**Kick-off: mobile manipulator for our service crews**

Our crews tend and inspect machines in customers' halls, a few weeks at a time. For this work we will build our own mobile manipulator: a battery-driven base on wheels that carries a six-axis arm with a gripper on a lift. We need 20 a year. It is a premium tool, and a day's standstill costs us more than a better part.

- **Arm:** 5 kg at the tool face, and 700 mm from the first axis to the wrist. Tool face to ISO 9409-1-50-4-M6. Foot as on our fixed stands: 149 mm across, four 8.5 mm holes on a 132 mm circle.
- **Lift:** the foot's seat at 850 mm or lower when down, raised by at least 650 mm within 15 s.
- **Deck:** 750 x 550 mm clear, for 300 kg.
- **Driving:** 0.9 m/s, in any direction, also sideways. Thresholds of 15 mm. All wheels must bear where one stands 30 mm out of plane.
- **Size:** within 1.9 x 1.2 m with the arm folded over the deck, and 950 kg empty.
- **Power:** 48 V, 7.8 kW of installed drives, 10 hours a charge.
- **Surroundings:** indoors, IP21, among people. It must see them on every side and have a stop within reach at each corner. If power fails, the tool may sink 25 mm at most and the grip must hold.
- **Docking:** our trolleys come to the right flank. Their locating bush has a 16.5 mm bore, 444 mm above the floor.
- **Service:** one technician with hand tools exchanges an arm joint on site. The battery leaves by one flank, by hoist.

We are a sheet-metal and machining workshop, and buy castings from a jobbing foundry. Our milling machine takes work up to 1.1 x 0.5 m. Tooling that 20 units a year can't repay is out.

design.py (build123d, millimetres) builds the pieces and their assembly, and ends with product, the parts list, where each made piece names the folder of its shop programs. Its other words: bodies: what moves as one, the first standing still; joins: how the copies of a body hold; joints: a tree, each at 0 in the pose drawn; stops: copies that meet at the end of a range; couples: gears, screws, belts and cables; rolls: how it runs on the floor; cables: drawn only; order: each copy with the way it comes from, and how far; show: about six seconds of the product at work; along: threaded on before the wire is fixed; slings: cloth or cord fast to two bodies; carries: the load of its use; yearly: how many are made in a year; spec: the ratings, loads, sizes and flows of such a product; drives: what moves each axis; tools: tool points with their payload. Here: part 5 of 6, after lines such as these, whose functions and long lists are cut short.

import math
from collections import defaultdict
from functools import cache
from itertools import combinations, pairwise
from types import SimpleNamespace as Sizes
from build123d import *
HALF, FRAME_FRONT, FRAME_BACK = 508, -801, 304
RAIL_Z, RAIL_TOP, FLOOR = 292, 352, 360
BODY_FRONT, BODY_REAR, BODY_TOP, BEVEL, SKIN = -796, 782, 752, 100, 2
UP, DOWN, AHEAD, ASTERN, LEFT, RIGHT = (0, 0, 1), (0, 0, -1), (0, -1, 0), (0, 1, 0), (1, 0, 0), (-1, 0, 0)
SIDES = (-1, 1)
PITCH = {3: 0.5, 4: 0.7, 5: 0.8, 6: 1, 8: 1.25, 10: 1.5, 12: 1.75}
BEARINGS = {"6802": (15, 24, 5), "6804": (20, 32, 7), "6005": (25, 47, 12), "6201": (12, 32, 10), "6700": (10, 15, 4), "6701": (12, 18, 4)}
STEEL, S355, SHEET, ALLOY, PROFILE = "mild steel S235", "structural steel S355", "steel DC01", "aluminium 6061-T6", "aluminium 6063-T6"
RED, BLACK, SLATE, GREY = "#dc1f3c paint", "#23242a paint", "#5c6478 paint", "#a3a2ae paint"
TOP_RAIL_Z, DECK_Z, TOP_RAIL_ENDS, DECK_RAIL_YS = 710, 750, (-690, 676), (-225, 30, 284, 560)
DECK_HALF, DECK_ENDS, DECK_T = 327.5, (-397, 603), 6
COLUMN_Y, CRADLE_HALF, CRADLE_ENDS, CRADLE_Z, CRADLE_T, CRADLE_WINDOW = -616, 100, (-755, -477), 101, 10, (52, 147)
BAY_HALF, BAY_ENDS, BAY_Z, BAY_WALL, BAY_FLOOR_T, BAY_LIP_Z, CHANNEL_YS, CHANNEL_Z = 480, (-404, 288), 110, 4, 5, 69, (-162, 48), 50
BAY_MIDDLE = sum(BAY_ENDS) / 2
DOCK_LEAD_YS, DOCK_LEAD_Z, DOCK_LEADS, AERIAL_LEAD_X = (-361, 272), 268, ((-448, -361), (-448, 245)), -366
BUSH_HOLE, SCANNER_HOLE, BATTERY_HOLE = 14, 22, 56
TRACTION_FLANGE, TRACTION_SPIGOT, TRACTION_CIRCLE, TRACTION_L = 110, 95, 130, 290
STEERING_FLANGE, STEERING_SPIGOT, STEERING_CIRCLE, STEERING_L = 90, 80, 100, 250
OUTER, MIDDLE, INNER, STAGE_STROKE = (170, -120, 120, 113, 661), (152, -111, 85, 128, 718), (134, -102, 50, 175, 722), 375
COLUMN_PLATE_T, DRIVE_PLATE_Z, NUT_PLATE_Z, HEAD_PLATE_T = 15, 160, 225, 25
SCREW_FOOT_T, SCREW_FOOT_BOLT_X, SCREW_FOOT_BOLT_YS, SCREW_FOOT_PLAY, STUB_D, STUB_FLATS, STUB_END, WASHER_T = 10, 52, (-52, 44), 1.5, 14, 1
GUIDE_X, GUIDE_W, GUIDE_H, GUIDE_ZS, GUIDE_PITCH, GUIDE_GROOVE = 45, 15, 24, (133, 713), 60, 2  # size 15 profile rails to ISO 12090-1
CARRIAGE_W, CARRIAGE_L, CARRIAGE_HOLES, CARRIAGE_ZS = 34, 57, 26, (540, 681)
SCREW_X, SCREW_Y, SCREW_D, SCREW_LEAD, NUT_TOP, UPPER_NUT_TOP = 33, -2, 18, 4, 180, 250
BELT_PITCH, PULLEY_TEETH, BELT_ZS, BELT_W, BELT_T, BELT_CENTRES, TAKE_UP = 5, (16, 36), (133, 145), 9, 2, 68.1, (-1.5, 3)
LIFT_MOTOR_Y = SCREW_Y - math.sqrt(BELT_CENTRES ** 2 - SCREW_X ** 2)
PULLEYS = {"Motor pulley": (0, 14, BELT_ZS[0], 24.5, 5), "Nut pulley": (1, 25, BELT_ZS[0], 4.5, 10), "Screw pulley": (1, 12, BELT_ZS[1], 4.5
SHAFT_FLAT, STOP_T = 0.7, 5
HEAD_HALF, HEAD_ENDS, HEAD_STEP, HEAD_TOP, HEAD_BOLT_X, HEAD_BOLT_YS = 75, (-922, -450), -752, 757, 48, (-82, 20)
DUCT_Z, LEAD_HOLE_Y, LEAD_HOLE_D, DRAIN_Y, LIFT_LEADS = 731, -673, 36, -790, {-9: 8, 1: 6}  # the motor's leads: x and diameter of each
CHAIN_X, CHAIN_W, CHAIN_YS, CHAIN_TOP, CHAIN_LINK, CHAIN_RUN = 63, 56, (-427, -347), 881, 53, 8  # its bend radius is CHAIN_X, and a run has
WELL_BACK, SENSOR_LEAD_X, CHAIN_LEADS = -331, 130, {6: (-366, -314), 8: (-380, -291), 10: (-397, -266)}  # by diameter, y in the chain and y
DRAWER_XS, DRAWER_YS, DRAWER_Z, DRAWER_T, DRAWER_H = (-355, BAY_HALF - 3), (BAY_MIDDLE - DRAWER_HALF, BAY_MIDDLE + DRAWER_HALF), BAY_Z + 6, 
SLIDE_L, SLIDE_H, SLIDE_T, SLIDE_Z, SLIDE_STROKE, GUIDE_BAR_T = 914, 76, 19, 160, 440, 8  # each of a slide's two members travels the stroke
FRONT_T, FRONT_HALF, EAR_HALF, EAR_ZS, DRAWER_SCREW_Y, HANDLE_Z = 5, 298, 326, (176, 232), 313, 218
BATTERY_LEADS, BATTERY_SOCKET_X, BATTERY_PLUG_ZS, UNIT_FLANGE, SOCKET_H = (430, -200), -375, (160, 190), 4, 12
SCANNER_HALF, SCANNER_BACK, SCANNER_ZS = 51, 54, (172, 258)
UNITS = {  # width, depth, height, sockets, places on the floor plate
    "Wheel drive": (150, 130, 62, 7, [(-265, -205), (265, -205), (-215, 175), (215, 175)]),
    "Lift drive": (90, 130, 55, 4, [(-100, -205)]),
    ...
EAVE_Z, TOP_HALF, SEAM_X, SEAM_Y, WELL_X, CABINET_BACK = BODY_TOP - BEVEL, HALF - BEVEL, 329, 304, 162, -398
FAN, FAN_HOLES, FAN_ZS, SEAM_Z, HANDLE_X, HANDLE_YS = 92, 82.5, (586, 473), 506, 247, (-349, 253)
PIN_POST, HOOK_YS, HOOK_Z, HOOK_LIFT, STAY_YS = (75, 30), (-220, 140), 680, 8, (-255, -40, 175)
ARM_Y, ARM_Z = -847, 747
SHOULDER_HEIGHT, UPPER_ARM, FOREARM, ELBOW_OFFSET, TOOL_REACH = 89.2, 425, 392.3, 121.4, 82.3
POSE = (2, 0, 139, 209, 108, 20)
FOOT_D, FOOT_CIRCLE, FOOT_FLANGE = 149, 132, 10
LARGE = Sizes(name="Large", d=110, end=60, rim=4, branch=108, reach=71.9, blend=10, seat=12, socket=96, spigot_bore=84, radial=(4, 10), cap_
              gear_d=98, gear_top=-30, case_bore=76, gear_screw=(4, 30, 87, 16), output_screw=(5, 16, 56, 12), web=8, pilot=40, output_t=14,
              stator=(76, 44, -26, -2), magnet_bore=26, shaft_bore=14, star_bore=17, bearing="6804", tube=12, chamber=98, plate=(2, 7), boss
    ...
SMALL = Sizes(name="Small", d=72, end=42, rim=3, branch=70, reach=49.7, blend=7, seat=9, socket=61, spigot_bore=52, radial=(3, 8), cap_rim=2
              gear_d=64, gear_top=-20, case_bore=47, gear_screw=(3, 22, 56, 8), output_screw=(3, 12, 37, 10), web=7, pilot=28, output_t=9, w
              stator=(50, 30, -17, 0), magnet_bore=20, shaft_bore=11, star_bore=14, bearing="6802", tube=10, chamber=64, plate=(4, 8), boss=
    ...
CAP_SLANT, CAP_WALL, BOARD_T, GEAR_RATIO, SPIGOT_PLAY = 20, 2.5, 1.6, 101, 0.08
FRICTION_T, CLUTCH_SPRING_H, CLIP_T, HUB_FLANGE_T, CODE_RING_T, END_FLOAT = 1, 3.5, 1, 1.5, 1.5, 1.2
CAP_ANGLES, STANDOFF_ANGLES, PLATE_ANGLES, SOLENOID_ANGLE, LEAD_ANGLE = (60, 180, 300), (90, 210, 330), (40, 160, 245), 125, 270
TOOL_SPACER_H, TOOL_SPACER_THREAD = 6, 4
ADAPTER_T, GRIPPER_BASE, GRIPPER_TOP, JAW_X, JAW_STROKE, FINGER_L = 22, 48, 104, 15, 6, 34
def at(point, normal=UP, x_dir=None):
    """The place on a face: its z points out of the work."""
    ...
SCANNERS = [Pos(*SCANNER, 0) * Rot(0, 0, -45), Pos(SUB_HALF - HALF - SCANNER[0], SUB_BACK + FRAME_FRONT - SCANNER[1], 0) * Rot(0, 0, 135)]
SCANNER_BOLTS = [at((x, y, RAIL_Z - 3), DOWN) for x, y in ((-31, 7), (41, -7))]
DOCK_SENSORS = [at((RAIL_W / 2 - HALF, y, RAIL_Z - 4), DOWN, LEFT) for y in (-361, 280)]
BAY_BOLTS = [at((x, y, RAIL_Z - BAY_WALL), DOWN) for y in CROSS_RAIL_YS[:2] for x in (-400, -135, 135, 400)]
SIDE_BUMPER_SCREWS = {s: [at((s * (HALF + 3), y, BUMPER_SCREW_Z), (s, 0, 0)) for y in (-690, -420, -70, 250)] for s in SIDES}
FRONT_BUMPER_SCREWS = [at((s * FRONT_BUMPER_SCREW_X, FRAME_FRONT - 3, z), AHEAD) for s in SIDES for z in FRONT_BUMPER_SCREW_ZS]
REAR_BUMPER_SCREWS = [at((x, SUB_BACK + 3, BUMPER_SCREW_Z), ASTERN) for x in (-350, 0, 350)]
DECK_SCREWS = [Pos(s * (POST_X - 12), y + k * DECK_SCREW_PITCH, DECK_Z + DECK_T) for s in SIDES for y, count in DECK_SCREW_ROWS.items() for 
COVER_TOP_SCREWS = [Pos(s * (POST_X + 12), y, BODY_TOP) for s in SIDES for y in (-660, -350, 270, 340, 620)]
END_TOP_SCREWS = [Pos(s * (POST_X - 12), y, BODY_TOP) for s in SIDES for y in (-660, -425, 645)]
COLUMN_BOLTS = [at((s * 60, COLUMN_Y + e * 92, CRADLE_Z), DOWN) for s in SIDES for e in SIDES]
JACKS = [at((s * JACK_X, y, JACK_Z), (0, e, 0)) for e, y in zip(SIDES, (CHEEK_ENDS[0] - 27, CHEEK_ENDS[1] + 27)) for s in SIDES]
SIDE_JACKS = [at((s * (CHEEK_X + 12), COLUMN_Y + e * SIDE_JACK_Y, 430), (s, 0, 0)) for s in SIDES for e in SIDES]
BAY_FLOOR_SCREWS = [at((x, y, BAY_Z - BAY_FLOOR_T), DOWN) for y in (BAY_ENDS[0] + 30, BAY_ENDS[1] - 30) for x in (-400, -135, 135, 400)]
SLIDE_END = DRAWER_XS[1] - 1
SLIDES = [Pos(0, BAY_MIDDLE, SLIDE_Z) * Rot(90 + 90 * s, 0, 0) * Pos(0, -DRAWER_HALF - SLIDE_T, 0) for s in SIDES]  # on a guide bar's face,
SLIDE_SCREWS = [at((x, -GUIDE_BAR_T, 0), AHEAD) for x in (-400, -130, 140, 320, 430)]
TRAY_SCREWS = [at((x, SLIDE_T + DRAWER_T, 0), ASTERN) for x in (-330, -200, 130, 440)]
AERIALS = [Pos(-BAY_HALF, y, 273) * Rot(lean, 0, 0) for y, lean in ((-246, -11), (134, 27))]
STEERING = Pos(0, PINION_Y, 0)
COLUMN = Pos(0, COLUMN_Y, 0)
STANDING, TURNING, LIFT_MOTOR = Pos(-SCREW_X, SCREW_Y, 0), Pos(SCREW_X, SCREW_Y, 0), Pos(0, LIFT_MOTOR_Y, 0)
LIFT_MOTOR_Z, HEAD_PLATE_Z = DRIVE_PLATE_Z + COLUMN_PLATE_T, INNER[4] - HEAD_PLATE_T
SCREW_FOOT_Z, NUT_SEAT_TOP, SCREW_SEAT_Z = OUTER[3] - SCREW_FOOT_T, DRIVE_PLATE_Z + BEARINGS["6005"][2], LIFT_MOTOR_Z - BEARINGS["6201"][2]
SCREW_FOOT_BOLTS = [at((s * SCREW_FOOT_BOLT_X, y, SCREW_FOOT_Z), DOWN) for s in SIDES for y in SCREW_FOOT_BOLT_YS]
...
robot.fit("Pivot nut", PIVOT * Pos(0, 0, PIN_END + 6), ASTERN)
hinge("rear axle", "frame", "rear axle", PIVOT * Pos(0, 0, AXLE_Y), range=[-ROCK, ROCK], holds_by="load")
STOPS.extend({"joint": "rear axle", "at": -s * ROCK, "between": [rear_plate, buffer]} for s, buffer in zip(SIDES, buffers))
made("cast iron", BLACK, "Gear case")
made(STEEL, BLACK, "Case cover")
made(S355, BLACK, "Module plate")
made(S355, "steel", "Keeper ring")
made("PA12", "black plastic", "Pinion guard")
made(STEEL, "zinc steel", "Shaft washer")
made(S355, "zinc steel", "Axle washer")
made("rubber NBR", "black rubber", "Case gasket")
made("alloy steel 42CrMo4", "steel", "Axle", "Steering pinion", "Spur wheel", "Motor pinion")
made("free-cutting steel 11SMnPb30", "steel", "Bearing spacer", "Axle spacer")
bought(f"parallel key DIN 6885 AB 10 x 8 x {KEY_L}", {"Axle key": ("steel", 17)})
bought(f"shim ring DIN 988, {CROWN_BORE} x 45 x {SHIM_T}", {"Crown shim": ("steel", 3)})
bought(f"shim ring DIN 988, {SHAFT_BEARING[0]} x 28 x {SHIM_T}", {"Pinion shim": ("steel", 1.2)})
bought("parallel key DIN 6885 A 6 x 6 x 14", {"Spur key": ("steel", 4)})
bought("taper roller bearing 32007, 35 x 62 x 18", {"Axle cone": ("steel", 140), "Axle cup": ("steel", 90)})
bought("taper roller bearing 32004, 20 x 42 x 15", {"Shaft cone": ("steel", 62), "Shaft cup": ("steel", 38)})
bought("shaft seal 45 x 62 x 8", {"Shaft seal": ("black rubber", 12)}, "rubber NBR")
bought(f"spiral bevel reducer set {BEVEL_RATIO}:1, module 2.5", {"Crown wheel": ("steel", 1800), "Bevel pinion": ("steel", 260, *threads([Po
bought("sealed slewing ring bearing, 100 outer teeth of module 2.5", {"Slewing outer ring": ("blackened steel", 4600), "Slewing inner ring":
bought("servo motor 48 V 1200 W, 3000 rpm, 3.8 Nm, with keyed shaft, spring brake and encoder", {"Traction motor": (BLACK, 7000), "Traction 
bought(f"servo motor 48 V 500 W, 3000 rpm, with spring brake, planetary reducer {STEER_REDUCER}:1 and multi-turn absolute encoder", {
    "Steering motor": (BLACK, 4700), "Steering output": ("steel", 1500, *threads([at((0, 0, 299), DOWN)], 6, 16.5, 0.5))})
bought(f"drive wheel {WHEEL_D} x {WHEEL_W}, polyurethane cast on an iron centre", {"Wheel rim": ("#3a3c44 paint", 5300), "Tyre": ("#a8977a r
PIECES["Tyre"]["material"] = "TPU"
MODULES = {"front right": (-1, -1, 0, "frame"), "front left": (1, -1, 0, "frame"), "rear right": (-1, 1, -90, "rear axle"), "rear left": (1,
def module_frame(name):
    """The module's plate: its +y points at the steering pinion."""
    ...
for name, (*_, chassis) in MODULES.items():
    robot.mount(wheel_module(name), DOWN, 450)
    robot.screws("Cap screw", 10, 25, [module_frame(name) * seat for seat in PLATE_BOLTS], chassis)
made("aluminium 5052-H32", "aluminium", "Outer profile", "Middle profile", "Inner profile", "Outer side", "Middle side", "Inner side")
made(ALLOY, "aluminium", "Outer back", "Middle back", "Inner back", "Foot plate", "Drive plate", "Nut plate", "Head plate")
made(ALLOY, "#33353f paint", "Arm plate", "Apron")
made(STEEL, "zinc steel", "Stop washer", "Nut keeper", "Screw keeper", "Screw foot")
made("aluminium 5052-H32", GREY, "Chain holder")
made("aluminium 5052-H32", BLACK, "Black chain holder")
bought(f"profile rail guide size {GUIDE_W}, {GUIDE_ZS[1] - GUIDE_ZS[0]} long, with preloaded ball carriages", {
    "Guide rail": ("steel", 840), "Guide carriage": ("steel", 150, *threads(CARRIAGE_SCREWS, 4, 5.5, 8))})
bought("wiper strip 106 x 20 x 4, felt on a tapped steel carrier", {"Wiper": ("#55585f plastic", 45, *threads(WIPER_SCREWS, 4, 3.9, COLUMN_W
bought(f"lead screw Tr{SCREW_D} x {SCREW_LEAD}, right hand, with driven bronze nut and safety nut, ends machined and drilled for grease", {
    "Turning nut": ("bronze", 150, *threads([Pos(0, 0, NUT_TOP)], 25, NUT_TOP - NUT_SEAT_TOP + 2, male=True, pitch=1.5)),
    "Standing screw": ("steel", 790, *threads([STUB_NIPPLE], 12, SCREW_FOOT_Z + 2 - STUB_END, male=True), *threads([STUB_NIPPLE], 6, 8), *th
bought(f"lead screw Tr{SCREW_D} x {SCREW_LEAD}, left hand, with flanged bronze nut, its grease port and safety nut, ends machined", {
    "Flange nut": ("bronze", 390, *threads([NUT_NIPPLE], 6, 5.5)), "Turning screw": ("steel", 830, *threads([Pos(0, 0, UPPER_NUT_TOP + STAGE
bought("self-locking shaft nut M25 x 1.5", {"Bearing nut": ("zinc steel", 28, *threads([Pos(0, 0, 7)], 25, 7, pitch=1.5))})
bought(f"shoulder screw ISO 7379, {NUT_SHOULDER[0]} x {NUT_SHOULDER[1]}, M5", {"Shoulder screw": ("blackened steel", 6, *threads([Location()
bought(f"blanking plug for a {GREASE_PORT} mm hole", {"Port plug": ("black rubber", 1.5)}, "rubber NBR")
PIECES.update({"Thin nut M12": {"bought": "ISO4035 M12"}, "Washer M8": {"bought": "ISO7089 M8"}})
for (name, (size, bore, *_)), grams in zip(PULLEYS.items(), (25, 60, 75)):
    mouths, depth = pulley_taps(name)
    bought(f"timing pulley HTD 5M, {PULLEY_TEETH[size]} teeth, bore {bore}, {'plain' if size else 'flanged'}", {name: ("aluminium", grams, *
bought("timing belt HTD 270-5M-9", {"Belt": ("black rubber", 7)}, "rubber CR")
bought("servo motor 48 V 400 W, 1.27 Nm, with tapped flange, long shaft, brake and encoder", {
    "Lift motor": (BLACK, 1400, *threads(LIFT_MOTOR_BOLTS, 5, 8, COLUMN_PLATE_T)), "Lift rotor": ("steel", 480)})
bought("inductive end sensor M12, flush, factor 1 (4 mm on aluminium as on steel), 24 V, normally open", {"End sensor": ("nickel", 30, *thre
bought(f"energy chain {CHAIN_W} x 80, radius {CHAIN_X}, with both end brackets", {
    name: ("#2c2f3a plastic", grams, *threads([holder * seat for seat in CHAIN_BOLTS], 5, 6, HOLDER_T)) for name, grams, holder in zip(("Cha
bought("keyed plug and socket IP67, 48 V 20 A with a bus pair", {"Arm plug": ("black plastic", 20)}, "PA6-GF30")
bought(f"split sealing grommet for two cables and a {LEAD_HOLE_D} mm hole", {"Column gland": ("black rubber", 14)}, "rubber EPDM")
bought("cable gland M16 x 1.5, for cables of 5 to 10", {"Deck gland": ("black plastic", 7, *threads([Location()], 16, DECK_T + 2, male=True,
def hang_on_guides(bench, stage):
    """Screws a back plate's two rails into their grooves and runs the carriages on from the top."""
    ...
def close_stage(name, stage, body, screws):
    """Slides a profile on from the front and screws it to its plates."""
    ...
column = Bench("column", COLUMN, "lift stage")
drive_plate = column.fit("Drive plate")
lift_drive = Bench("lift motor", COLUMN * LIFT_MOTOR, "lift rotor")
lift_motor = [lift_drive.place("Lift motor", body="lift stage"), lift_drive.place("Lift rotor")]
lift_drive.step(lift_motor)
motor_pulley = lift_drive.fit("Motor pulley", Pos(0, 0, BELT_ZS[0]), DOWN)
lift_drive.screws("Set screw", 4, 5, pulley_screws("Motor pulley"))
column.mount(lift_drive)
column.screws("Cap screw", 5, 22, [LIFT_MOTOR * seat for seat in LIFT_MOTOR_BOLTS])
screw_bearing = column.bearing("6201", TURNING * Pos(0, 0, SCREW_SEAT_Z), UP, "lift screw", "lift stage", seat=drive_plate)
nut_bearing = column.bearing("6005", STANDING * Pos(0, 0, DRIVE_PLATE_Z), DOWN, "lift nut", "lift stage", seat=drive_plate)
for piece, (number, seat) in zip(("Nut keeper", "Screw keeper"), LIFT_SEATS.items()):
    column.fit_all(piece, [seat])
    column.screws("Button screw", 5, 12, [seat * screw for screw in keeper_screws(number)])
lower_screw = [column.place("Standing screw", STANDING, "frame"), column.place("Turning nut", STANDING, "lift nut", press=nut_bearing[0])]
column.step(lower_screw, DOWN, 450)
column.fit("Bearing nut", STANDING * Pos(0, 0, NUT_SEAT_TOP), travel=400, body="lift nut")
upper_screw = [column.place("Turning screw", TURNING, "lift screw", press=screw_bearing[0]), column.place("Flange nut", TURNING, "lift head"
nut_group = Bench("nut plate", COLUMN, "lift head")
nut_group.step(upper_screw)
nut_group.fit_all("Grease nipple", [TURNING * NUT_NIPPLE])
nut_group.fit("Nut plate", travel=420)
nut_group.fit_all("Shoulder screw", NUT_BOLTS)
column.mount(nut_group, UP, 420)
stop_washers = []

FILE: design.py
for seat, body in ((STANDING * Pos(0, 0, NUT_TOP + STAGE_STROKE), "frame"), (TURNING * Pos(0, 0, UPPER_NUT_TOP + STAGE_STROKE), "lift screw")):
    stop_washers.append(column.fit("Stop washer", seat, body=body))
    column.screws("Cap screw", 6, 16, [seat * Pos(0, 0, STOP_T)], body)
driven, belts = {}, {}
for piece, place, body, s in (("Screw pulley", TURNING, "lift screw", -1), ("Nut pulley", STANDING, "lift nut", 1)):
    z = PULLEYS[piece][2]
    driven[body] = column.fit(piece, place * Pos(0, 0, z), DOWN, body=body)
    column.screws("Set screw", 4, 10, [place * seat for seat in pulley_screws(piece)], body)
    belts[body] = column.place("Belt", LIFT_MOTOR * Pos(0, 0, z) * Rot(0, 0, s * math.degrees(math.asin(SCREW_X / BELT_CENTRES))))
column.fit_all("Shaft washer", [TURNING * PULLEY_BOLT], body="lift screw")
column.screws("Button screw", 6, 12, [TURNING * PULLEY_BOLT * Pos(0, 0, 2)], "lift screw")
for belt in belts.values():
    column.step([belt], in_place="wound")  # hooked over the motor's pulley and slid onto the plain one while the motor stands back in its slots

inner_stage = Bench("inner back", COLUMN, "lift head")
inner_stage.fit("Inner back")
hang_on_guides(inner_stage, INNER)
column.mount(inner_stage, ASTERN)
column.fit("Head plate", body="lift head")
inner_profile = close_stage("Inner", INNER, "lift head", plate_screws(INNER, NUT_PLATE_Z) + head_screws())
column.fit("Middle back", way=ASTERN)
column.screws("Cap screw", 4, 12, [carriage * seat for carriage in guide_carriages(INNER) for seat in CARRIAGE_SCREWS])
hang_on_guides(column, MIDDLE)
middle_profile = close_stage("Middle", MIDDLE, "lift stage", plate_screws(MIDDLE, DRIVE_PLATE_Z))
foot_plate = column.fit("Foot plate", way=DOWN, body="frame")
column.fit("Outer back", way=ASTERN, body="frame")
column.screws("Cap screw", 4, 12, [carriage * seat for carriage in guide_carriages(MIDDLE) for seat in CARRIAGE_SCREWS], "frame")
close_stage("Outer", OUTER, "frame", plate_screws(OUTER, OUTER[3]))
column.fit("Screw foot", way=DOWN, travel=40, body="frame")
column.fit_all("Thin nut M12", [STANDING * at((0, 0, SCREW_FOOT_Z), DOWN)], body="frame")
column.fit_all("Washer M8", SCREW_FOOT_BOLTS, body="frame")
column.screws("Hex bolt", 8, 25, [seat * Pos(0, 0, WASHER_T) for seat in SCREW_FOOT_BOLTS], "frame")
column.fit_all("Grease nipple", [STANDING * STUB_NIPPLE], body="frame")
robot.mount(column, UP, 690)
robot.screws("Hex bolt", 8, 25, COLUMN_BOLTS)
# The jacks bear on the profile's front corners and on the back plate, and no wall that they touch is a slideway.
for seats, reach, length in ((JACKS, abs(JACKS[0].position.Y - COLUMN_Y) - OUTER[2], 60), (SIDE_JACKS, SIDE_JACKS[2].position.X - OUTER[0] / 2, 35)):
    for seat in seats:
        robot.fit("Jack pad", seat * Pos(0, 0, -reach), travel=260)
    robot.screws("Set screw", 12, length, [seat * Pos(0, 0, length + 6 - reach) for seat in seats])
robot.step([robot.place("End sensor", COLUMN * seat) for seat in END_SENSORS], path=[(0, 95, 0), (0, 0, 400)])

head = Bench("arm plate", body="lift head")
arm_plate = head.fit("Arm plate")
head.fit("Apron", way=DOWN)
head.screws("Cap screw", 5, 60, APRON_BOLTS)
head.fit_all("Dowel 8x20", [seat * Pos(0, 0, -11) for seat in ARM_DOWELS], press=arm_plate)
head.fit("Arm plug", ARM_PLUG)
head.screws("Cap screw", 4, 10, [ARM_PLUG * PLUG_SCREW])
head.fit("Column gland", Pos(0, LEAD_HOLE_Y, DUCT_Z), press=arm_plate)
head.screws("Button screw", 6, 10, [NOSE_SCREW])
robot.mount(head)
robot.screws("Cap screw", 8, 55, HEAD_BOLTS, "lift head")

# Both stages rise together, 375 each: the arm plate travels 750. The belts turn nut and screw the same way, so the two threads are of opposite hands.
for name, on, moves, stage in (("lift", "frame", "lift stage", MIDDLE), ("lift head", "lift stage", "lift head", INNER)):
    JOINTS.append({"name": name, "type": "slide", "on": on, "moves": moves, "at": [0, COLUMN_Y + stage[2] + GUIDE_W / 2, sum(CARRIAGE_ZS) / 2], "axis": UP, "range": [0, STAGE_STROKE]})
for name, place in (("lift nut", STANDING), ("lift screw", TURNING), ("lift rotor", LIFT_MOTOR)):
    hinge(name, "lift stage", name, COLUMN * place * Pos(0, 0, DRIVE_PLATE_Z + 8))
COUPLES.append({"follows": "lift nut", "drive": "lift", "ratio": 360 / SCREW_LEAD, "between": lower_screw[::-1], "unit": True})
COUPLES.append({"follows": "lift rotor", "drive": "lift nut", "between": [motor_pulley, driven["lift nut"]], "belt": belts["lift nut"]})
COUPLES.append({"follows": "lift screw", "drive": "lift rotor", "between": [driven["lift screw"], motor_pulley], "belt": belts["lift screw"]})
COUPLES.append({"follows": "lift head", "drive": "lift screw", "ratio": SCREW_LEAD / 360, "between": upper_screw[::-1], "unit": True, "left": True})
STOPS.extend({"joint": name, "at": end, "between": pair} for name, end, pair in (
    ("lift", 0, [middle_profile, foot_plate]), ("lift", STAGE_STROKE, [lower_screw[1], stop_washers[0]]),
    ("lift head", 0, [inner_profile, drive_plate]), ("lift head", STAGE_STROKE, [upper_screw[1], stop_washers[1]])))
DRIVES.append({"joint": "lift", "by": lift_motor, "rated": 1570, "peak": 4000, "speed": 37.5, "brake": True})


# ---------------------------------------------------------------- battery bay, scanners and electrics

made(STEEL, BLACK, "Drawer tray")
made(STEEL, RED, "Drawer front")
made("stainless steel 304", "stainless steel", "Scanner bracket")
bought("recessed snap-in handle 120 x 50", {"Handle": ("#33343a plastic", 22)}, "PA6")
bought("recessed steel pull 130 x 50, for four screws", {"Drawer handle": ("#33343a paint", 140)})
bought(f"telescopic ball slide {SLIDE_H} x {SLIDE_T} x {SLIDE_L}, 200 kg a pair, with end stops, locking shut and open", {
    "Outer slide": ("zinc steel", 1800, *threads(SLIDE_SCREWS, 6, 4, GUIDE_BAR_T)), "Middle slide": ("zinc steel", 1700), "Inner slide": ("zinc steel", 1100, *threads(TRAY_SCREWS, 6, 4, DRAWER_T))})
bought("LiFePO4 battery 48 V 200 Ah with management system, protection, thermistors, charge input fused at 50 A, and drawer plug", {"Battery": ("#3a4a66 paint", 98000)})
bought("blind-mate drawer connector, two poles 48 V 200 A and eight signal pins", {"Battery socket": ("black plastic", 320, *threads(BATTERY_SOCKET_SCREWS, 6, 14, BAY_FLOOR_T))}, "PA6-GF30")
FITTINGS = {"Key switch": "key switch 22 mm, for the battery's own contactor", "Charge socket": "charge socket 22 mm, 48 V 40 A, with pilot contact and cap", "Charge lamp": "pilot lamp 22 mm, 48 V"}
for name, what in FITTINGS.items():
    bought(what, {name: ("black plastic", 25, *threads([Location()], 22, 18, male=True, pitch=1))}, "PA6")
bought("panel nut M22 x 1", {"Panel nut": ("black plastic", 3, *threads([Location()], 22, 8, SKIN, pitch=1))}, "PA6")
bought("safety laser scanner 24 V 8 W, 270 degrees, with Ethernet", {
    "Scanner body": ("#f2d816 plastic", 850, *threads(SCANNER_SCREWS, 5, 10, 3)), "Scanner plug": ("#55586a plastic", 180), "Scanner hood": ("#24252e plastic", 300)}, "PC")
bought("ultrasonic docking sensor 24 V 1 W", {"Dock sensor": ("#e8e04a plastic", 35)}, "PBT-GF30")
bought(f"cable grommet for a {BUSH_HOLE} mm hole", {"Cable bush": ("black rubber", 1.5)}, "rubber EPDM")
bought(f"cable grommet for a {SCANNER_HOLE} mm hole", {"Scanner bush": ("black rubber", 2.5)}, "rubber EPDM")
bought(f"cable grommet for a {BATTERY_HOLE} mm hole", {"Battery lead bush": ("black rubber", 7)}, "rubber EPDM")
bought("dipole aerial 2.4 GHz with knuckle", {"Aerial": ("black plastic", 18, *threads([at((0, 0, 0), RIGHT)], 6, 6, male=True, pitch=0.75))}, "TPU")
for name, what, finish, grams in (
        ("Wheel drive", "dual servo drive 48 V, 2 x 80 A peak, with 24 V logic supply, safe torque off, two brake outputs and CAN", "#2f3b55 paint", 1300),
        ("Lift drive", "servo drive 48 V, 30 A peak, with 24 V logic supply, safe torque off, brake output and CAN", "#2f3b55 paint", 650),
        ("Busbar block", "fused two-pole distribution block 48 V 250 A", "black plastic", 900),
        ("Arm controller", "robot arm controller 48 V DC 600 W with 24 V logic supply and safety inputs", "#b9bcc2 paint", 6500),
        ("Computer", "fanless embedded computer 24 V 45 W with CAN and Ethernet", "#4a4d55 paint", 2600),
        ("Router", "802.11n router and Ethernet switch 24 V 6 W", "#3d6db0 paint", 350),
        ("Safety controller", "two-channel safety controller 24 V 10 W with delayed outputs", "#f2d816 plastic", 700),
        ("Converter", "DC converter 48 V to 24 V 20 A with fused outputs", "aluminium", 900),
        ("Terminal block", "fused terminal block 24 V", "#8a8d94 plastic", 150),
        ("Main fuse", "fuse 200 A 80 V in its holder, with a 15 A fused tap", "black plastic", 200),
        ("Contactor", "contactor 48 V 250 A with precharge, coil 24 V", "#d8d8d0 plastic", 550)):
    bought(what, {name: (finish, grams)}, "aluminium")

bay, rear_wall = Bench("battery bay"), Bench("rear bay wall")
bay_walls = [bay.fit("Bay wall"), rear_wall.fit("Bay wall", Pos(0, 2 * BAY_MIDDLE, 0) * Rot(0, 0, 180))]
for bench, wall, seats in zip((bay, rear_wall), bay_walls, (BAY_FLOOR_SCREWS[:4], BAY_FLOOR_SCREWS[4:])):
    bench.clinch_nuts(6, seats, BAY_FLOOR_T + BAY_WALL, wall)
bay_end = bay.fit("Bay end", way=RIGHT, weld=bay_walls)
bay.mount(rear_wall, ASTERN)
for s, wall, spot in zip(SIDES, bay_walls, DOCK_LEADS):
    bay.fit("Bay lug", Pos(0, BAY_MIDDLE, (BAY_Z + RAIL_Z) / 2) * Rot(90 - 90 * s, 0, 0) * Pos(0, 0, -(BAY_Z + RAIL_Z) / 2), LEFT, weld=wall)
    bay.step([bay.place("Cable bush", at((*spot, RAIL_Z - BAY_WALL), DOWN), press=wall)], path=[(0, 0, -30), (0, -s * 150, 0), (0, 0, -200)])
bay.fit_all("Cable bush", [at((3 - BAY_HALF, y, DOCK_LEAD_Z), LEFT) for y in DOCK_LEAD_YS], press=bay_end)
for seat in AERIALS:
    bay.fit("Aerial", seat, RIGHT)
robot.mount(bay, DOWN, 300)
robot.screws("Cap screw", 8, 16, BAY_BOLTS)
bay_floor = Bench("bay floor")
floor_sheet = bay_floor.fit("Bay floor")
channel = bay_floor.fit("Channel", way=DOWN, weld=floor_sheet)
for s in SIDES:
    bay_floor.fit("Channel end", Pos(s * (BAY_HALF - 1.5), 0, 0), (s, 0, 0), weld=[channel, floor_sheet])
for slide in SLIDES:
    bay_floor.fit("Guide bar", slide, weld=floor_sheet)
bay_floor.fit("Battery socket")
bay_floor.screws("Cap screw", 6, 16, BATTERY_SOCKET_SCREWS)
DRAWER_BODIES, slides = {"Outer slide": "frame", "Middle slide": "drawer runners", "Inner slide": "drawer"}, []
for slide in SLIDES:
    slides.append([bay_floor.place(piece, slide, body) for piece, body in DRAWER_BODIES.items()])
    bay_floor.step(slides[-1])
    bay_floor.screws("Button screw", 6, 12, [slide * seat for seat in SLIDE_SCREWS])

drawer = Bench("battery drawer", body="drawer")
drawer_front = drawer.fit("Drawer front")
drawer.clinch_nuts(6, PACK_BOLTS, 7 + DRAWER_T, drawer.fit("Drawer tray", way=RIGHT, weld=drawer_front))
drawer.fit_all("Drawer handle", [DRAWER_HANDLE], 40)
drawer.screws("Button screw", 4, 8, [DRAWER_HANDLE * seat for seat in GRIP_SCREWS])
drawer.step([drawer.place(name, seat) for name, seat in zip(FITTINGS, DRAWER_FITTINGS)], LEFT, 30)
drawer.step([drawer.place("Panel nut", seat * Pos(0, 0, SKIN - FRONT_T)) for seat in DRAWER_FITTINGS], RIGHT, 30)
bay_floor.mount(drawer, UP, 120)
bay_floor.screws("Button screw", 6, 8, [slide * seat for slide in SLIDES for seat in TRAY_SCREWS], "drawer")
bay_floor.fit("Battery", body="drawer", path=[(30, 0, 0), (0, 0, 200)])
bay_floor.screws("Cap screw", 6, 14, PACK_BOLTS, "drawer")
robot.mount(bay_floor, DOWN, 250)
robot.screws("Cap screw", 6, 16, BAY_FLOOR_SCREWS)

# The drawer runs out until the battery clears the bumper, once its two screws are out.
UNSCREWED = {f"drawer screw {k + 1}": 12 * 360 for k in range(2)}
for (name, turns), seat in zip(UNSCREWED.items(), DRAWER_SCREWS):
    robot.screws("Cap screw", 8, 14, [seat], name)
    JOINTS.append({"name": name, "type": "screw", "on": "frame", "moves": name, "at": point(seat), "axis": LEFT, "pitch": PITCH[8], "range": [0, turns], "comes_out": True})
for k, (on, moves) in enumerate(pairwise(DRAWER_BODIES.values())):
    JOINTS.append({"name": moves, "type": "slide", "on": on, "moves": moves, "at": point(SLIDES[0], (SLIDE_END, SLIDE_T / 2, 0)), "axis": LEFT, "range": [0, SLIDE_STROKE], "after": UNSCREWED})
    STOPS.extend({"joint": moves, "at": end, "between": slides[0][k:k + 2]} for end in (0, SLIDE_STROKE))

FLOOR_BUSHES = [Pos(*spot, FLOOR) for spot in (*DOCK_LEADS, *((AERIAL_LEAD_X, seat.position.Y) for seat in AERIALS))]
SIDEWAYS = [(0, 0, 170), (-1100, 0, 0)]  # each unit is lifted in from the right flank before the covers go on
FLOOR_HOLES = [([Pos(*BATTERY_LEADS)], BATTERY_HOLE), ([Pos(*SCANNER_LEADS[0])], SCANNER_HOLE), (FLOOR_BUSHES, BUSH_HOLE), (RECESS_SCREWS, 5)]
robot.fit_all("Cable bush", FLOOR_BUSHES, press=floor_plate)
for spot, chassis, plate in zip(SCANNER_LEADS, ("frame", "rear axle"), (floor_plate, rear_plate)):
    robot.fit_all("Scanner bush", [Pos(*spot, FLOOR)], body=chassis, press=plate)
robot.fit_all("Battery lead bush", [Pos(*BATTERY_LEADS, FLOOR)], press=floor_plate)
for name, (*_, spots) in UNITS.items():
    for spot in spots:
        robot.step([robot.place(name, Pos(*spot, FLOOR))], path=SIDEWAYS)
    FLOOR_HOLES.append((seats := [Pos(*spot, FLOOR) * seat for spot in spots for seat in unit_screws(name)], 5))
    robot.step([robot.place("Cap screw M5x10", seat) for seat in seats], path=SIDEWAYS)

for frame, chassis in zip(SCANNERS, ("frame", "rear axle")):
    scanner = Bench(f"{chassis} scanner", frame, chassis)
    scanner.fit("Scanner bracket")
    scanner.steps[0].update({"from": DOWN, "travel": 120})
    scanner.screws("Cap screw", 5, 10, SCANNER_BOLTS)
    scanner.step([scanner.place(f"Scanner {part}") for part in ("body", "plug", "hood")], AHEAD, 130)
    scanner.screws("Button screw", 5, 12, SCANNER_SCREWS)
    robot.steps += scanner.steps
robot.fit_all("Dock sensor", DOCK_SENSORS, 60)
robot.screws("Cap screw", 5, 10, DOCK_SENSORS)
for piece, seats, way, chassis in (("Right bumper", SIDE_BUMPER_SCREWS[-1], RIGHT, "frame"), ("Left bumper", SIDE_BUMPER_SCREWS[1], LEFT, "frame"),
                                   ("Front bumper", FRONT_BUMPER_SCREWS, AHEAD, "frame"), ("Rear bumper", REAR_BUMPER_SCREWS, ASTERN, "rear axle")):
    if piece == "Front bumper":
        for corner, rail in zip(("Corner cap", "Corner plug"), side_rails):
            robot.fit(corner, way=AHEAD, glue=rail)
    robot.fit(piece, way=way, body=chassis)
    robot.screws("Cap screw", 5, 10, seats, chassis)


# ---------------------------------------------------------------- covers

made(SHEET, RED, "Right cover", "Left cover", "Right rear cover", "Left rear cover", "Right cabinet", "Left cabinet", "Tail cover", "Corner shelf", "Latch box", "Latch hood", "Skirt strip", "Cabinet lid")
made(STEEL, RED, "Seam tab")
made(STEEL, SLATE, "Tray hook", "Knob sleeve")
made(SHEET, BLACK, "Recess wall")
made(SHEET, SLATE, "Side tray")
made(ALLOY, "#3c3e48 paint", "Deck")
made("aluminium 5052-H32", "#3c3e48 paint", "Deck hatch")
made("stainless steel 303", "stainless steel", "Locating pin")
made("rubber EPDM", "#54585f rubber", "Right skirt", "Left skirt")
bought("thumb screw M5 x 52, domed", {"Knob": ("chrome", 42, *threads([Location()], 5, 12, 40, male=True))})
bought("roller latch, stainless", {"Roller latch": ("stainless steel", 600)})
bought("fan 92 x 25, 24 V 3 W", {"Fan": ("black plastic", 95, *threads(FAN_SCREWS, 4, 14, SKIN + 3))}, "PBT-GF30")
bought("finger guard 92", {"Fan guard": ("#5a5e66 plastic", 14)}, "PA6")
bought("emergency stop switch 22 mm, mushroom 40, two break contacts", {"Stop button": ("#e5484f plastic", 50, *threads([Location()], 22, 14, male=True, pitch=1))}, "PA6")
bought("keypad with twelve lit buttons, 24 V", {"Keypad": ("#45474f plastic", 700)}, "PC")
bought("touch display 7 inch, 24 V 6 W", {"Display": ("black plastic", 550)}, "PC")


def dress_corner(bench, s, e):
    """Fans and stop button of one corner. The four front fans blow in, the two at the rear draw out."""
    for seat in fan_seats(s, e):
        bench.fit("Fan", seat, heading(seat, DOWN), 40)
        bench.fit("Fan guard", seat, heading(seat), 40)
        bench.screws("Button screw", 4, 16, [seat * screw for screw in FAN_SCREWS])
    bench.fit_all("Stop button", [stop_seat(s, e)], 50)
    bench.fit("Panel nut", stop_seat(s, e), heading(stop_seat(s, e), DOWN), 40)


def fit_tabs(bench, seats, **joins):
    for seat in seats:
        bench.fit("Seam tab", seat, heading(seat, DOWN), 15, **joins)


recess = Bench("recess wall")
recess.clinch_nuts(5, KNOBS, TRAY_DEPTH + SKIN, recess.fit("Recess wall"))
robot.mount(recess, path=[(0, 0, 130), (-150, 0, 0)])
robot.screws("Button screw", 5, 10, RECESS_SCREWS + STAY_SCREWS)
robot.fit("Locating pin", PIN_PLACE, RIGHT)
robot.screws("Button screw", 5, 25, [PIN_PLACE * seat for seat in PIN_SCREWS])
tray = Bench("side tray")
side_tray = tray.fit("Side tray")
tray.step([tray.place("Tray hook", Pos(0, y, 0), weld=side_tray) for y in HOOK_YS], LEFT)
tray.step([tray.place("Knob sleeve", seat, weld=side_tray) for seat in KNOBS], LEFT)
robot.mount(tray, path=[(0, 0, HOOK_LIFT), (-150, 0, 0)])
robot.fit_all("Knob", KNOBS, 60)
for s, hand in zip(SIDES, ("Right", "Left")):
    side = Bench(f"{hand} cover")
    cover = side.fit(f"{hand} cover")
    fit_tabs(side, end_tabs(s, -1)[:1], weld=cover)
    fit_tabs(side, end_tabs(s, -1)[1:] + side_tabs(s))
    side.screws("Button screw", 5, 10, side_seam_screws(s))
    if s < 0:
        side.clinch_nuts(5, LATCH_SCREWS, 6 + SKIN, cover)
        side.fit("Latch box", way=RIGHT, weld=cover)
        side.fit("Latch hood", way=RIGHT, weld=cover)
        side.fit("Roller latch", way=AHEAD)
        side.screws("Button screw", 5, 12, LATCH_SCREWS)
    else:
        side.clinch_nuts(4, [KEYPAD_PLACE * seat for seat in KEYPAD_SCREWS], 4 + SKIN, cover)
        side.fit("Keypad", KEYPAD_PLACE, LEFT)
        side.screws("Button screw", 4, 10, [KEYPAD_PLACE * seat for seat in KEYPAD_SCREWS])
    dress_corner(side, s, -1)
    side.fit_all("Handle", [side_slope(s, y) for y in HANDLE_YS], snap=cover)
    robot.mount(side, (s, 0, 0), 250)
    robot.screws("Button screw", 5, 10, on_side(LUG_SCREWS + COVER_TOP_SCREWS, s, y1=SEAM_Y, x0=SEAM_X))

    rear = Bench(f"{hand} rear cover")
    cover = rear.fit(f"{hand} rear cover")
    rear.fit("Corner shelf", Pos(s * HALF, BODY_REAR, 0) * Rot(0, 0, 45 - 45 * s), DOWN, weld=cover)
    rear.clinch_nuts(5, skirt_screws(s), SKIN, cover)
    fit_tabs(rear, end_tabs(s, 1), weld=cover)
    dress_corner(rear, s, 1)
    robot.mount(rear, UP, 420)
    robot.screws("Button screw", 5, 10, on_side(COVER_TOP_SCREWS, s, y0=SEAM_Y) + lone_screws(side_tabs(s)))
    robot.fit(f"{hand} skirt", Pos(s * (HALF + 1.5), 0, 0), (s, 0, 0))
    robot.fit("Skirt strip", Pos(s * (HALF + 4), 0, 0), (s, 0, 0))
    robot.screws("Button screw", 5, 10, [seat * Pos(0, 0, 5) for seat in skirt_screws(s)])

    front = Bench(f"{hand} cabinet")
    cover = front.fit(f"{hand} cabinet")
    front.fit_all("Handle", [end_slope(s * HANDLE_X, -1)], snap=cover)
    if s < 0:
        front.clinch_nuts(4, LID_SCREWS, 2 * SKIN, cover)
        front.fit("Cabinet lid", LID_PLACE)
        front.screws("Button screw", 4, 8, LID_SCREWS)
    robot.mount(front, UP, 420)
    robot.screws("Button screw", 5, 10, on_side(LUG_SCREWS + END_TOP_SCREWS, s, y1=0, x1=SEAM_X) + tab_screws(end_tabs(s, -1)))
tail = Bench("tail cover")
cover = tail.fit("Tail cover")
tail.clinch_nuts(4, [end_slope(0, 1) * seat for seat in DISPLAY_SCREWS], 6 + SKIN, cover)
tail.fit_all("Handle", [end_slope(s * HANDLE_X, 1) for s in SIDES], snap=cover)
tail.fit_all("Display", [end_slope(0, 1)], 50)
tail.screws("Button screw", 4, 10, [end_slope(0, 1) * seat for seat in DISPLAY_SCREWS])
robot.mount(tail, UP, 350)
robot.screws("Button screw", 5, 10, [seat for s in SIDES for seat in on_side(END_TOP_SCREWS, s, y0=0) + tab_screws(end_tabs(s, 1))])
robot.fit("Deck", travel=150)
robot.screws("Button screw", 5, 12, DECK_SCREWS)
robot.screws("Set screw", 6, 6, DECK_PLUGS)  # they seal the deck's spare threads against drips
for hatch in DECK_HATCHES:
    robot.fit("Deck hatch", hatch)
    robot.screws("Button screw", 4, 8, [hatch * seat for seat in DECK_HATCH_SCREWS])
robot.fit_all("Deck gland", DECK_GLANDS.values())
chain = robot.place("Energy chain")
robot.step([chain, robot.place("Chain bracket", body="lift head")], travel=550)
for (piece, holder), foot, body in zip(HOLDERS.items(), (HEAD_TOP, DECK_Z + DECK_T), ("lift head", "frame")):
    robot.fit(piece, holder, body=body)
    robot.screws("Cap screw", 6, 10, [holder * seat for seat in holder_bolts(foot)], body)
    robot.screws("Button screw", 5, 8, [holder * seat for seat in CHAIN_BOLTS], body)

# ---------------------------------------------------------------- arm

for j in (LARGE, SMALL):
    n, g = j.name, j.grams
    made("aluminium A356", GREY, f"{n} housing")
    made("PA12", "#bcd8f2 plastic", f"{n} cap")
    made("PA12", "black plastic", f"{n} lead guard")
    made(ALLOY, "aluminium", f"{n} output flange", f"{n} bearing plate", f"{n} wire tube")
    made("alloy steel 42CrMo4", "steel", f"{n} rotor shaft", f"{n} clutch hub")
    made("phosphor bronze", "bronze", f"{n} friction washer")
    made("stainless steel 304", "stainless steel", f"{n} star wheel")
    made("FR4", "green", f"{n} drive board")
    made("rubber EPDM", "#b9b8c2 rubber", f"{n} cover band")
    bought(f"V-ring seal {j.d - 7} x {j.rim + 0.5}", {f"{n} seal ring": ("black rubber", j.d // 25)}, "rubber NBR")
    bought(f"strain wave reducer size {j.size}, {GEAR_RATIO}:1, with crossed roller bearing", {
        f"{n} gear case": ("steel", g["case"]), f"{n} gear output": ("steel", g["output"], *threads(output_seats(j), j.output_screw[0], j.output_t - 1, j.web)), f"{n} wave generator": ("steel", g["wave"])})
    bought(f"frameless servo motor {j.stator[0]} mm, 48 V, {j.motor} Nm", {f"{n} stator": ("copper", g["stator"]), f"{n} magnet ring": ("blackened steel", g["magnet"])})
    bought(f"brake solenoid {j.solenoid[0]} mm, 48 V 2 W, with sprung pin", {f"{n} solenoid": ("zinc steel", j.solenoid[0] ** 2 // 18, *threads([Location()], 4, 3.5, male=True))})
    bought(f"{j.clutch_spring[0]}, {j.hub + 5} x {j.hub + 0.5}, {j.clutch_spring[1]} high when free, {j.clutch_force} N at {CLUTCH_SPRING_H}", {f"{n} clutch spring": ("steel", 2)}, "spring steel")
    bought(f"wave washer for a {j.bearing} bearing, 2.5 high when free, 40 N at {END_FLOAT}", {f"{n} bearing spring": ("steel", 0.5)}, "spring steel")
    bought(f"circlip for a {j.hub} mm shaft, light series", {f"{n} clutch clip": ("blackened steel", 1.5)}, "spring steel")
    PIECES[f"{n} clutch clip"]["flexible"] = True
    bought(f"ball bearing {j.tube_bearing}, " + " x ".join(map(str, BEARINGS[j.tube_bearing])), {f"Bearing {j.tube_bearing} {ring}": ("steel", grams) for ring, grams in (("inner", 1), ("outer", 1.5))})
    bought(f"magnetic code ring {j.encoder_d} mm, incremental", {f"{n} motor code ring": ("black plastic", j.encoder_d // 8)})
    bought(f"magnetic code ring {j.tube + 12} mm, absolute, on a hub", {f"{n} output code ring": ("black plastic", 5, *threads([code_ring_screw(j)], 3, 4))}, "aluminium")
    high = j.board[1] - j.plate[1]
    bought(f"hexagon spacer M3 x {high}, male and female", {f"{n} standoff": ("brass", 3, *threads([Location()], 3, 3.5, male=True), *threads([Pos(0, 0, high)], 3, 7))}, "brass")
made(ALLOY, "#eeebe8 paint", "Upper tube", "Forearm tube", "Tube collar", "Arm foot", "Tool flange", "Finger")
made(ALLOY, "#55555c paint", "Gripper adapter")
made("aluminium A356", GREY, "Elbow")
made("FR4", "green", "Tool board")
bought(f"hexagon spacer M3 x {TOOL_SPACER_H}, male and female", {
    "Tool spacer": ("brass", 1, *threads([Location()], 3, TOOL_SPACER_THREAD, male=True), *threads([Pos(0, 0, TOOL_SPACER_H)], 3, TOOL_SPACER_THREAD))}, "brass")
bought("keyed plug and socket on a foot, two poles 48 V 15 A and a bus pair", {"Bus plug": ("black plastic", 8)}, "PA6-GF30")
bought("panel socket M8, 8 pins, with plug", {"Tool socket": ("nickel", 9, *threads([Location()], 8, 5, male=True, pitch=1))}, "brass")
bought("parallel gripper actuator 24 V, 140 N, with servo motor, rack and a spring brake that keeps the grip without power", {
    "Gripper base": ("#5f7096 plastic", 260), "Gripper body": ("white plastic", 260), "Gripper rotor": ("steel", 50), "Gripper jaw": ("steel", 9, *threads([FINGER_SEAT], 3, 8, 5))}, "aluminium")
PIECES["Lock nut M8"] = {"bought": "ISO7040 M8"}
PIECES.update({f"Dowel {d}x{length}": {"bought": f"ISO2338 {d}x{length}"} for d, length in ((4, 10), (6, 12), (8, 20))})

J1 = Pos(0, ARM_Y, ARM_Z + SHOULDER_HEIGHT) * Rot(0, 0, POSE[0])
J2 = J1 * Pos(LARGE.reach + LARGE.end + LARGE.rim, 0, 0) * BRANCH * Rot(0, 0, 180 + POSE[1])
J3 = J2 * Pos(UPPER_ARM, 0, 0) * Rot(0, 0, 180)
ELBOW = J2 * Pos(UPPER_ARM, 0, -ELBOW_OFFSET) * Rot(0, 0, POSE[2])
J4 = ELBOW * Pos(FOREARM, 0, 0) * Rot(0, 180, 0)
J5 = J4 * Rot(0, 0, POSE[3]) * output_mouth(SMALL) * branch_mouth(SMALL).inverse()
J6 = J5 * Rot(0, 0, POSE[4]) * output_mouth(SMALL) * branch_mouth(SMALL).inverse()
TOOL = J6 * Rot(0, 0, POSE[5]) * output_mouth(SMALL) * TOOL_MOUTH.inverse()
FOOT, MOTORS = Pos(0, ARM_Y, ARM_Z), []


def joint_module(name, j, frame, link, output_link, mate, inboard_output=False, travel=(-360, 360)):
    """One joint, built on the bench with its branch lead, but without its cap. Its housing belongs to link, its flange to output_link, whose socket's mouth lies at mate."""
    n, rotor, bench = j.name, f"{name} rotor", Bench(name, frame, link)
    turn = frame.inverse() * mate * output_mouth(j).inverse()
    case = bench.fit(f"{n} housing")
    winding = bench.fit(f"{n} stator", glue=case)

    # The rotor is built with its rear bearing, plate and clutch, and goes in first.
    spindle = Bench(rotor, frame, rotor)
    shaft = spindle.fit(f"{n} rotor shaft")
    magnets = spindle.fit(f"{n} magnet ring", way=DOWN, glue=shaft)
    spindle.bearing(j.bearing, Pos(0, 0, j.plate[0]), UP, rotor, link, shaft)
    spindle.fit(f"{n} bearing spring", body=link)
    plate = spindle.fit(f"{n} bearing plate", body=link)
    spindle.fit(f"{n} solenoid", solenoid_seat(j), body=link)
    spindle.fit(f"{n} lead guard", Rot(0, 0, LEAD_ANGLE), body=link, glue=plate)
    clutch = Bench(f"{name} clutch", frame, rotor)
    hub = clutch.fit(f"{n} clutch hub", press=shaft)
    clutch.fit(f"{n} friction washer", Pos(0, 0, j.star[1] + j.star[2]), DOWN)
    star = clutch.fit(f"{n} star wheel", way=DOWN, body=clutch.name)
    washer = clutch.fit(f"{n} friction washer", Pos(0, 0, j.star[1] - FRICTION_T), DOWN)
    for piece in ("spring", "clip"):
        clutch.fit(f"{n} clutch {piece}", way=DOWN)
    clutch.fit(f"{n} motor code ring", glue=hub)
    spindle.mount(clutch)
    bench.mount(spindle, UP, 130)
    bench.screws("Cap screw", 3, 10, plate_seats(j, PLATE_ANGLES))

    # With the shaft standing on its hub, wave generator and front bearing are pressed on from the open end; the reducer then slides over them.
    wave = bench.fit(f"{n} wave generator", way=DOWN, body=rotor, press=shaft)
    bench.bearing(j.bearing, Pos(0, 0, -j.end), DOWN, rotor, output_link, shaft)
    gear = [bench.place(f"{n} gear case"), bench.place(f"{n} gear output", turn, output_link)]
    bench.step(gear, DOWN)
    bench.screws("Cap screw", *j.gear_screw[:2], gear_seats(j))

    # The wire tube's glue sets while the bearing in the clutch hub holds its far end on the axis.
    output = Bench(f"{name} output", frame * turn, output_link)
    flange = output.fit(f"{n} output flange")
    tube = output.fit(f"{n} wire tube", glue=flange)
    output.fit(f"{n} seal ring", press=flange)  # held by its own stretch
    bench.mount(output, DOWN, 130)
    bench.screws("Cap screw", *j.output_screw[:2], [turn * seat for seat in output_seats(j)], output_link)
    bench.bearing(j.tube_bearing, Pos(0, 0, tube_bearing_z(j)), UP, output_link, rotor, tube, hub)
    bench.fit_all(f"{n} standoff", plate_seats(j, STANDOFF_ANGLES))
    bench.fit(f"{n} drive board", Pos(0, 0, j.board[1]))
    bench.screws("Cap screw", 3, 6, plate_seats(j, STANDOFF_ANGLES, j.board[1] + BOARD_T))
    bench.fit(f"{n} output code ring", body=output_link)
    bench.screws("Set screw", 3, 4, [code_ring_screw(j)], output_link)

    # The brake is the solenoid's pin in the star wheel: the joint may sink 0.6 degrees before a spoke meets it.
    hinge(name, *((output_link, link) if inboard_output else (link, output_link)), frame, range=list(travel))
    hinge(rotor, link, rotor, frame)
    hinge(clutch.name, rotor, clutch.name, frame * Pos(0, 0, j.star[1]), holds_by=[washer, star])
    COUPLES.append({"follows": rotor, "drive": name, "ratio": GEAR_RATIO * (1 if inboard_output else -1), "between": [wave, gear[1]], "unit": True})
    DRIVES.append({"joint": name, "by": [winding, magnets], "rated": j.torque[0], "peak": j.torque[1], "speed": 180, "brake": True})
    MOTORS.append((j, frame, link))
    return bench


def close_seam(bench, j, mouth, link):
    """Screws a socket to its spigot and stretches the band over the heads."""
    where = bench.frame.inverse() * mouth
    bench.screws("Sunk screw", *j.radial, radial_seats(j, where), link)
    bench.step([bench.place(f"{j.name} cover band", where, link)], in_place="opened")  # an endless band that was slipped over the link beforehand


arm = Bench("arm", body="lift head")
foot_mouth, small_mouths = FOOT * Pos(0, 0, FOOT_HEIGHT) * Rot(0, 0, POSE[0]), [frame * branch_mouth(SMALL) for frame in (J4, J5, J6)]
arm.mount(joint_module("base", LARGE, J1, "shoulder link", "lift head", foot_mouth, True))
arm.mount(joint_module("shoulder", LARGE, J2, "upper arm", "shoulder link", J1 * branch_mouth(LARGE), True), heading(J2))
close_seam(arm, LARGE, J1 * branch_mouth(LARGE), "shoulder link")

upper = Bench("upper arm tube", body="upper arm")
upper_tube = upper.fit("Upper tube", J2 * BRANCH)
for frame in (J2, J3):
    collar = upper.fit("Tube collar", frame * branch_mouth(LARGE), heading(frame, RIGHT), glue=upper_tube)
    upper.fit_all("Dowel 4x10", [frame * branch_mouth(LARGE) * seat * Pos(0, 0, -10) for seat in TUBE_PINS], press=collar)
arm.mount(upper, heading(J2, LEFT))
close_seam(arm, LARGE, J2 * branch_mouth(LARGE), "upper arm")
# The elbow's drive could turn 360 each way like the others; its range ends 160 from straight, where the forearm comes to the shoulder
elbow_joint = joint_module("elbow", LARGE, J3, "upper arm", "forearm", ELBOW * ELBOW_MOUTHS[0], travel=(-POSE[2] - 160, 160 - POSE[2]))
elbow_joint.fit("Bus plug", way=LEFT)
elbow_joint.screws("Cap screw", 3, 10, [BUS_PLUG_SCREW])
arm.mount(elbow_joint, heading(J2, LEFT))
close_seam(arm, LARGE, J3 * branch_mouth(LARGE), "upper arm")
elbow = arm.fit("Elbow", ELBOW, heading(ELBOW, DOWN), body="forearm")
close_seam(arm, LARGE, ELBOW * ELBOW_MOUTHS[0], "forearm")
arm.fit("Forearm tube", ELBOW * BRANCH, heading(ELBOW, LEFT), body="forearm", glue=elbow)
close_seam(arm, SMALL, ELBOW * ELBOW_MOUTHS[1], "forearm")
WRIST = (("wrist 1", J4, "forearm", "wrist 1 link"), ("wrist 2", J5, "wrist 1 link", "wrist 2 link"), ("wrist 3", J6, "wrist 2 link", "hand"))
for (name, frame, link, output_link), mouth, mate in zip(WRIST, small_mouths, [*small_mouths[1:], TOOL * TOOL_MOUTH]):
    arm.mount(joint_module(name, SMALL, frame, link, output_link, mate), heading(frame, RIGHT))
    close_seam(arm, SMALL, mouth, link)
# The tool socket is screwed in first; its eight crimped cores are then latched into their plug, which goes into the tool board.
tool_end = Bench("tool end", TOOL, "hand")
tool_flange = tool_end.fit("Tool flange")
tool_end.fit_all("Tool socket", [TOOL_SOCKET])
tool_end.fit_all("Tool spacer", TOOL_SPACERS)
tool_end.fit_all("Tool board", [TOOL_BOARD])
tool_end.screws("Cap screw", 3, 5, [TOOL_BOARD * seat for seat in TOOL_BOARD_SCREWS])
arm.mount(tool_end, heading(TOOL))
close_seam(arm, SMALL, TOOL * TOOL_MOUTH, "hand")
arm.fit_all("Dowel 6x12", [TOOL * TOOL_DOWEL[0] * Pos(0, 0, -6)], body="hand", press=tool_flange)
arm.fit("Gripper adapter", TOOL, heading(TOOL), body="hand")
arm.screws("Cap screw", 6, 16, [TOOL * Pos(0, 0, 9) * seat for seat in TOOL_BOLTS], "hand")

JAWS = {"jaw": TOOL, "second jaw": TOOL * Rot(0, 0, 180)}
gripper = [arm.place("Gripper base", TOOL, "hand"), arm.place("Gripper body", TOOL, "hand"), *(arm.place("Gripper jaw", frame, name) for name, frame in JAWS.items()), arm.place("Gripper rotor", TOOL, "gripper rotor")]
arm.step(gripper, heading(TOOL))
arm.screws("Cap screw", 4, 30, [TOOL * seat for seat in GRIPPER_BOLTS], "hand")
for (name, frame), jaw in zip(JAWS.items(), gripper[2:4]):
    arm.fit("Finger", frame, heading(TOOL), body=name)
    arm.screws("Cap screw", 3, 12, [frame * FINGER_SEAT], name)
    JOINTS.append({"name": name, "type": "slide", "on": "hand", "moves": name, "at": point(frame, (JAW_X, 0, GRIPPER_TOP - 7)), "axis": heading(frame, RIGHT), "range": [0, JAW_STROKE]})
    STOPS.extend({"joint": name, "at": end, "between": [jaw, gripper[1]]} for end in (0, JAW_STROKE))
hinge("gripper rotor", "hand", "gripper rotor", TOOL)
COUPLES.append({"follows": "gripper rotor", "drive": "jaw", "ratio": 360 / (6 * math.pi), "between": [gripper[4], gripper[2]], "unit": True})
COUPLES.append({"follows": "second jaw", "drive": "gripper rotor", "ratio": 6 * math.pi / 360, "between": [gripper[3], gripper[4]], "unit": True})
DRIVES.append({"joint": "jaw", "by": [gripper[1], gripper[4]], "rated": 140, "peak": 140, "speed": 30, "brake": True})
robot.fit("Arm foot", FOOT, body="lift head")

robot.screws("Cap screw", 8, 45, ARM_BOLTS, "lift head")
robot.fit_all("Lock nut M8", [seat * Pos(0, 0, INNER[4] - ARM_Z - FOOT_FLANGE) * Rot(180, 0, 0) for seat in ARM_BOLTS], body="lift head")
robot.mount(arm, UP, 60)
close_seam(robot, LARGE, foot_mouth, "lift head")
# As each seam is closed, a lead is drawn through the wire tube beside it and plugged into the open joint's board. The caps go on last.
for j, frame, link in MOTORS:
    robot.fit_all(f"{j.name} cap", [frame], 70, link)
    robot.screws("Cap screw", 3, j.cap_screw, [frame * seat for seat in plate_seats(j, CAP_ANGLES, j.plate[0] + 0.5 + j.cap_screw)], link,
                 path=[[reach * v for v in heading(frame, way)] for way, reach in ((UP, j.cap_top), (RIGHT, 200))])


# ---------------------------------------------------------------- cables; an end is its body and the points from its terminal to where it turns upright


def port(unit, number, copy=0, aside=0):
    return "frame", point(Pos(*UNITS[unit][4][copy], FLOOR) * Pos(0, aside, 0), unit_sockets(unit)[number])


def behind(seat, depth, run=40):
    return "frame", point(seat, (0, 0, -depth)), point(seat, (0, 0, -depth - run))


def motor_port(module, motor, s):
    frame, flange, length = (module_frame(module), TRACTION_FLANGE, TRACTION_L) if motor == "traction" else (module_frame(module) * STEERING, STEERING_FLANGE, STEERING_L)
    return MODULES[module][3], point(frame, (s * flange / 5, 0, RAIL_TOP + length + 14))


def battery_port(s, signal=False):
    """From the drawer's socket, across over the battery."""
    (x, y), z = BATTERY_LEADS, RAIL_Z + 25
    if signal:
        return "frame", (BATTERY_SOCKET_X, y + s * 29, BATTERY_PLUG_ZS[1] + 10), (BATTERY_SOCKET_X, y + s * 29, z), (x - 90, y + s * 29, z), (x - 15, y + s * 4, z)
    return "frame", (BATTERY_SOCKET_X, y + s * 15, BATTERY_PLUG_ZS[1] + 10), (BATTERY_SOCKET_X, y + s * 15, z), (x, y + s * 15, z)


def scanner_port(k, s):
    x, y = SCANNER_LEADS[k]
    return ("frame", "rear axle")[k], point(SCANNERS[k], (-34 + 4 * s, SCANNER_BACK, 268)), (x, y + 3.5 * s * (2 * k - 1), 268)


def dock_port(k):
    y = DOCK_LEAD_YS[k]
    return "frame", (5 - HALF, y, DOCK_LEAD_Z), (15 - BAY_HALF, y, DOCK_LEAD_Z), (*DOCK_LEADS[k], DOCK_LEAD_Z)


def aerial_port(k):
    x, y, z = point(AERIALS[k])
    return "frame", (x + 6, y, z), (x + 25, y, z), (x + 50, y, z + 35), (AERIAL_LEAD_X, y, z + 35)


def end_sensor_port(k):
    """Round the energy chain and through the well's wall."""
    (_, y, z), x = point(COLUMN * END_SENSORS[k], (0, 0, 18)), WELL_BUSHES[k].position.X
    return "frame", (0, y, z), (0, CHAIN_YS[0] - 8, z), (x, CHAIN_YS[0] - 8, z), (x, WELL_BACK + 25, z)


def lift_lead(d, inboard, end, z):
    """Along the arm plate, in at the chain's moving end, round its loop, over its fixed end and down through the deck."""
    (y, gland_y), top, x = CHAIN_LEADS[d], CHAIN_TOP - 63 + 5 * d, inboard[-1][0]
    entry, loop = CHAIN_TOP - 1.5 * CHAIN_LINK, [(CHAIN_X * math.cos(math.radians(a)), y, CHAIN_LOOP_Z - CHAIN_X * math.sin(math.radians(a))) for a in (0, 45, 90, 135, 180)]
    cable(d, *inboard, (x, HEAD_ENDS[1] - 40, HEAD_TOP + 6), (0, y, entry), (CHAIN_X, y, entry), "lift stage", *loop,
          "frame", (-CHAIN_X, y, top), (-CHAIN_X, gland_y, top), (-CHAIN_X, gland_y, z), (*end[1][:2], z), end[1])


def lift_motor_port(x):
    """Coiled inside the column, for the upper stage's travel."""
    s, middle = math.copysign(1, x), Pos(0, LEAD_HOLE_Y, 0)
    tail = (s * 12, COLUMN_Y + LIFT_MOTOR_Y, LIFT_MOTOR_Z + 172)
    coil = [point(middle * Rot(0, 0, 150 - 90 * s + 60 * k), (29, 0, 425 + 9 * k)) for k in range(25)]
    return "lift stage", tail, (*tail[:2], 385), *coil[:2], "lift head", *coil[2:], (x, LEAD_HOLE_Y, 690), (x, LEAD_HOLE_Y, HEAD_TOP + 6)


def corners_of(start, end, z, lane):
    """The level run between two ends: straight, or along a lane ("x", 380) or ("y", -110)."""
    a, b = start[-1][:2], end[-1][:2]
    via = [(lane[1], p[1]) if lane[0] == "x" else (p[0], lane[1]) for p in (a, b)] if lane else []
    return [(*p, z) for p in (a, *(p for p in via if min(math.dist(p, a), math.dist(p, b)) > 1), b)]


def loom(d, start, end, z, lane=None):
    """A cable from start to end; the level run belongs to the end's body."""
    cable(d, *start, end[0], *corners_of(start, end, z, lane), *end[:0:-1])
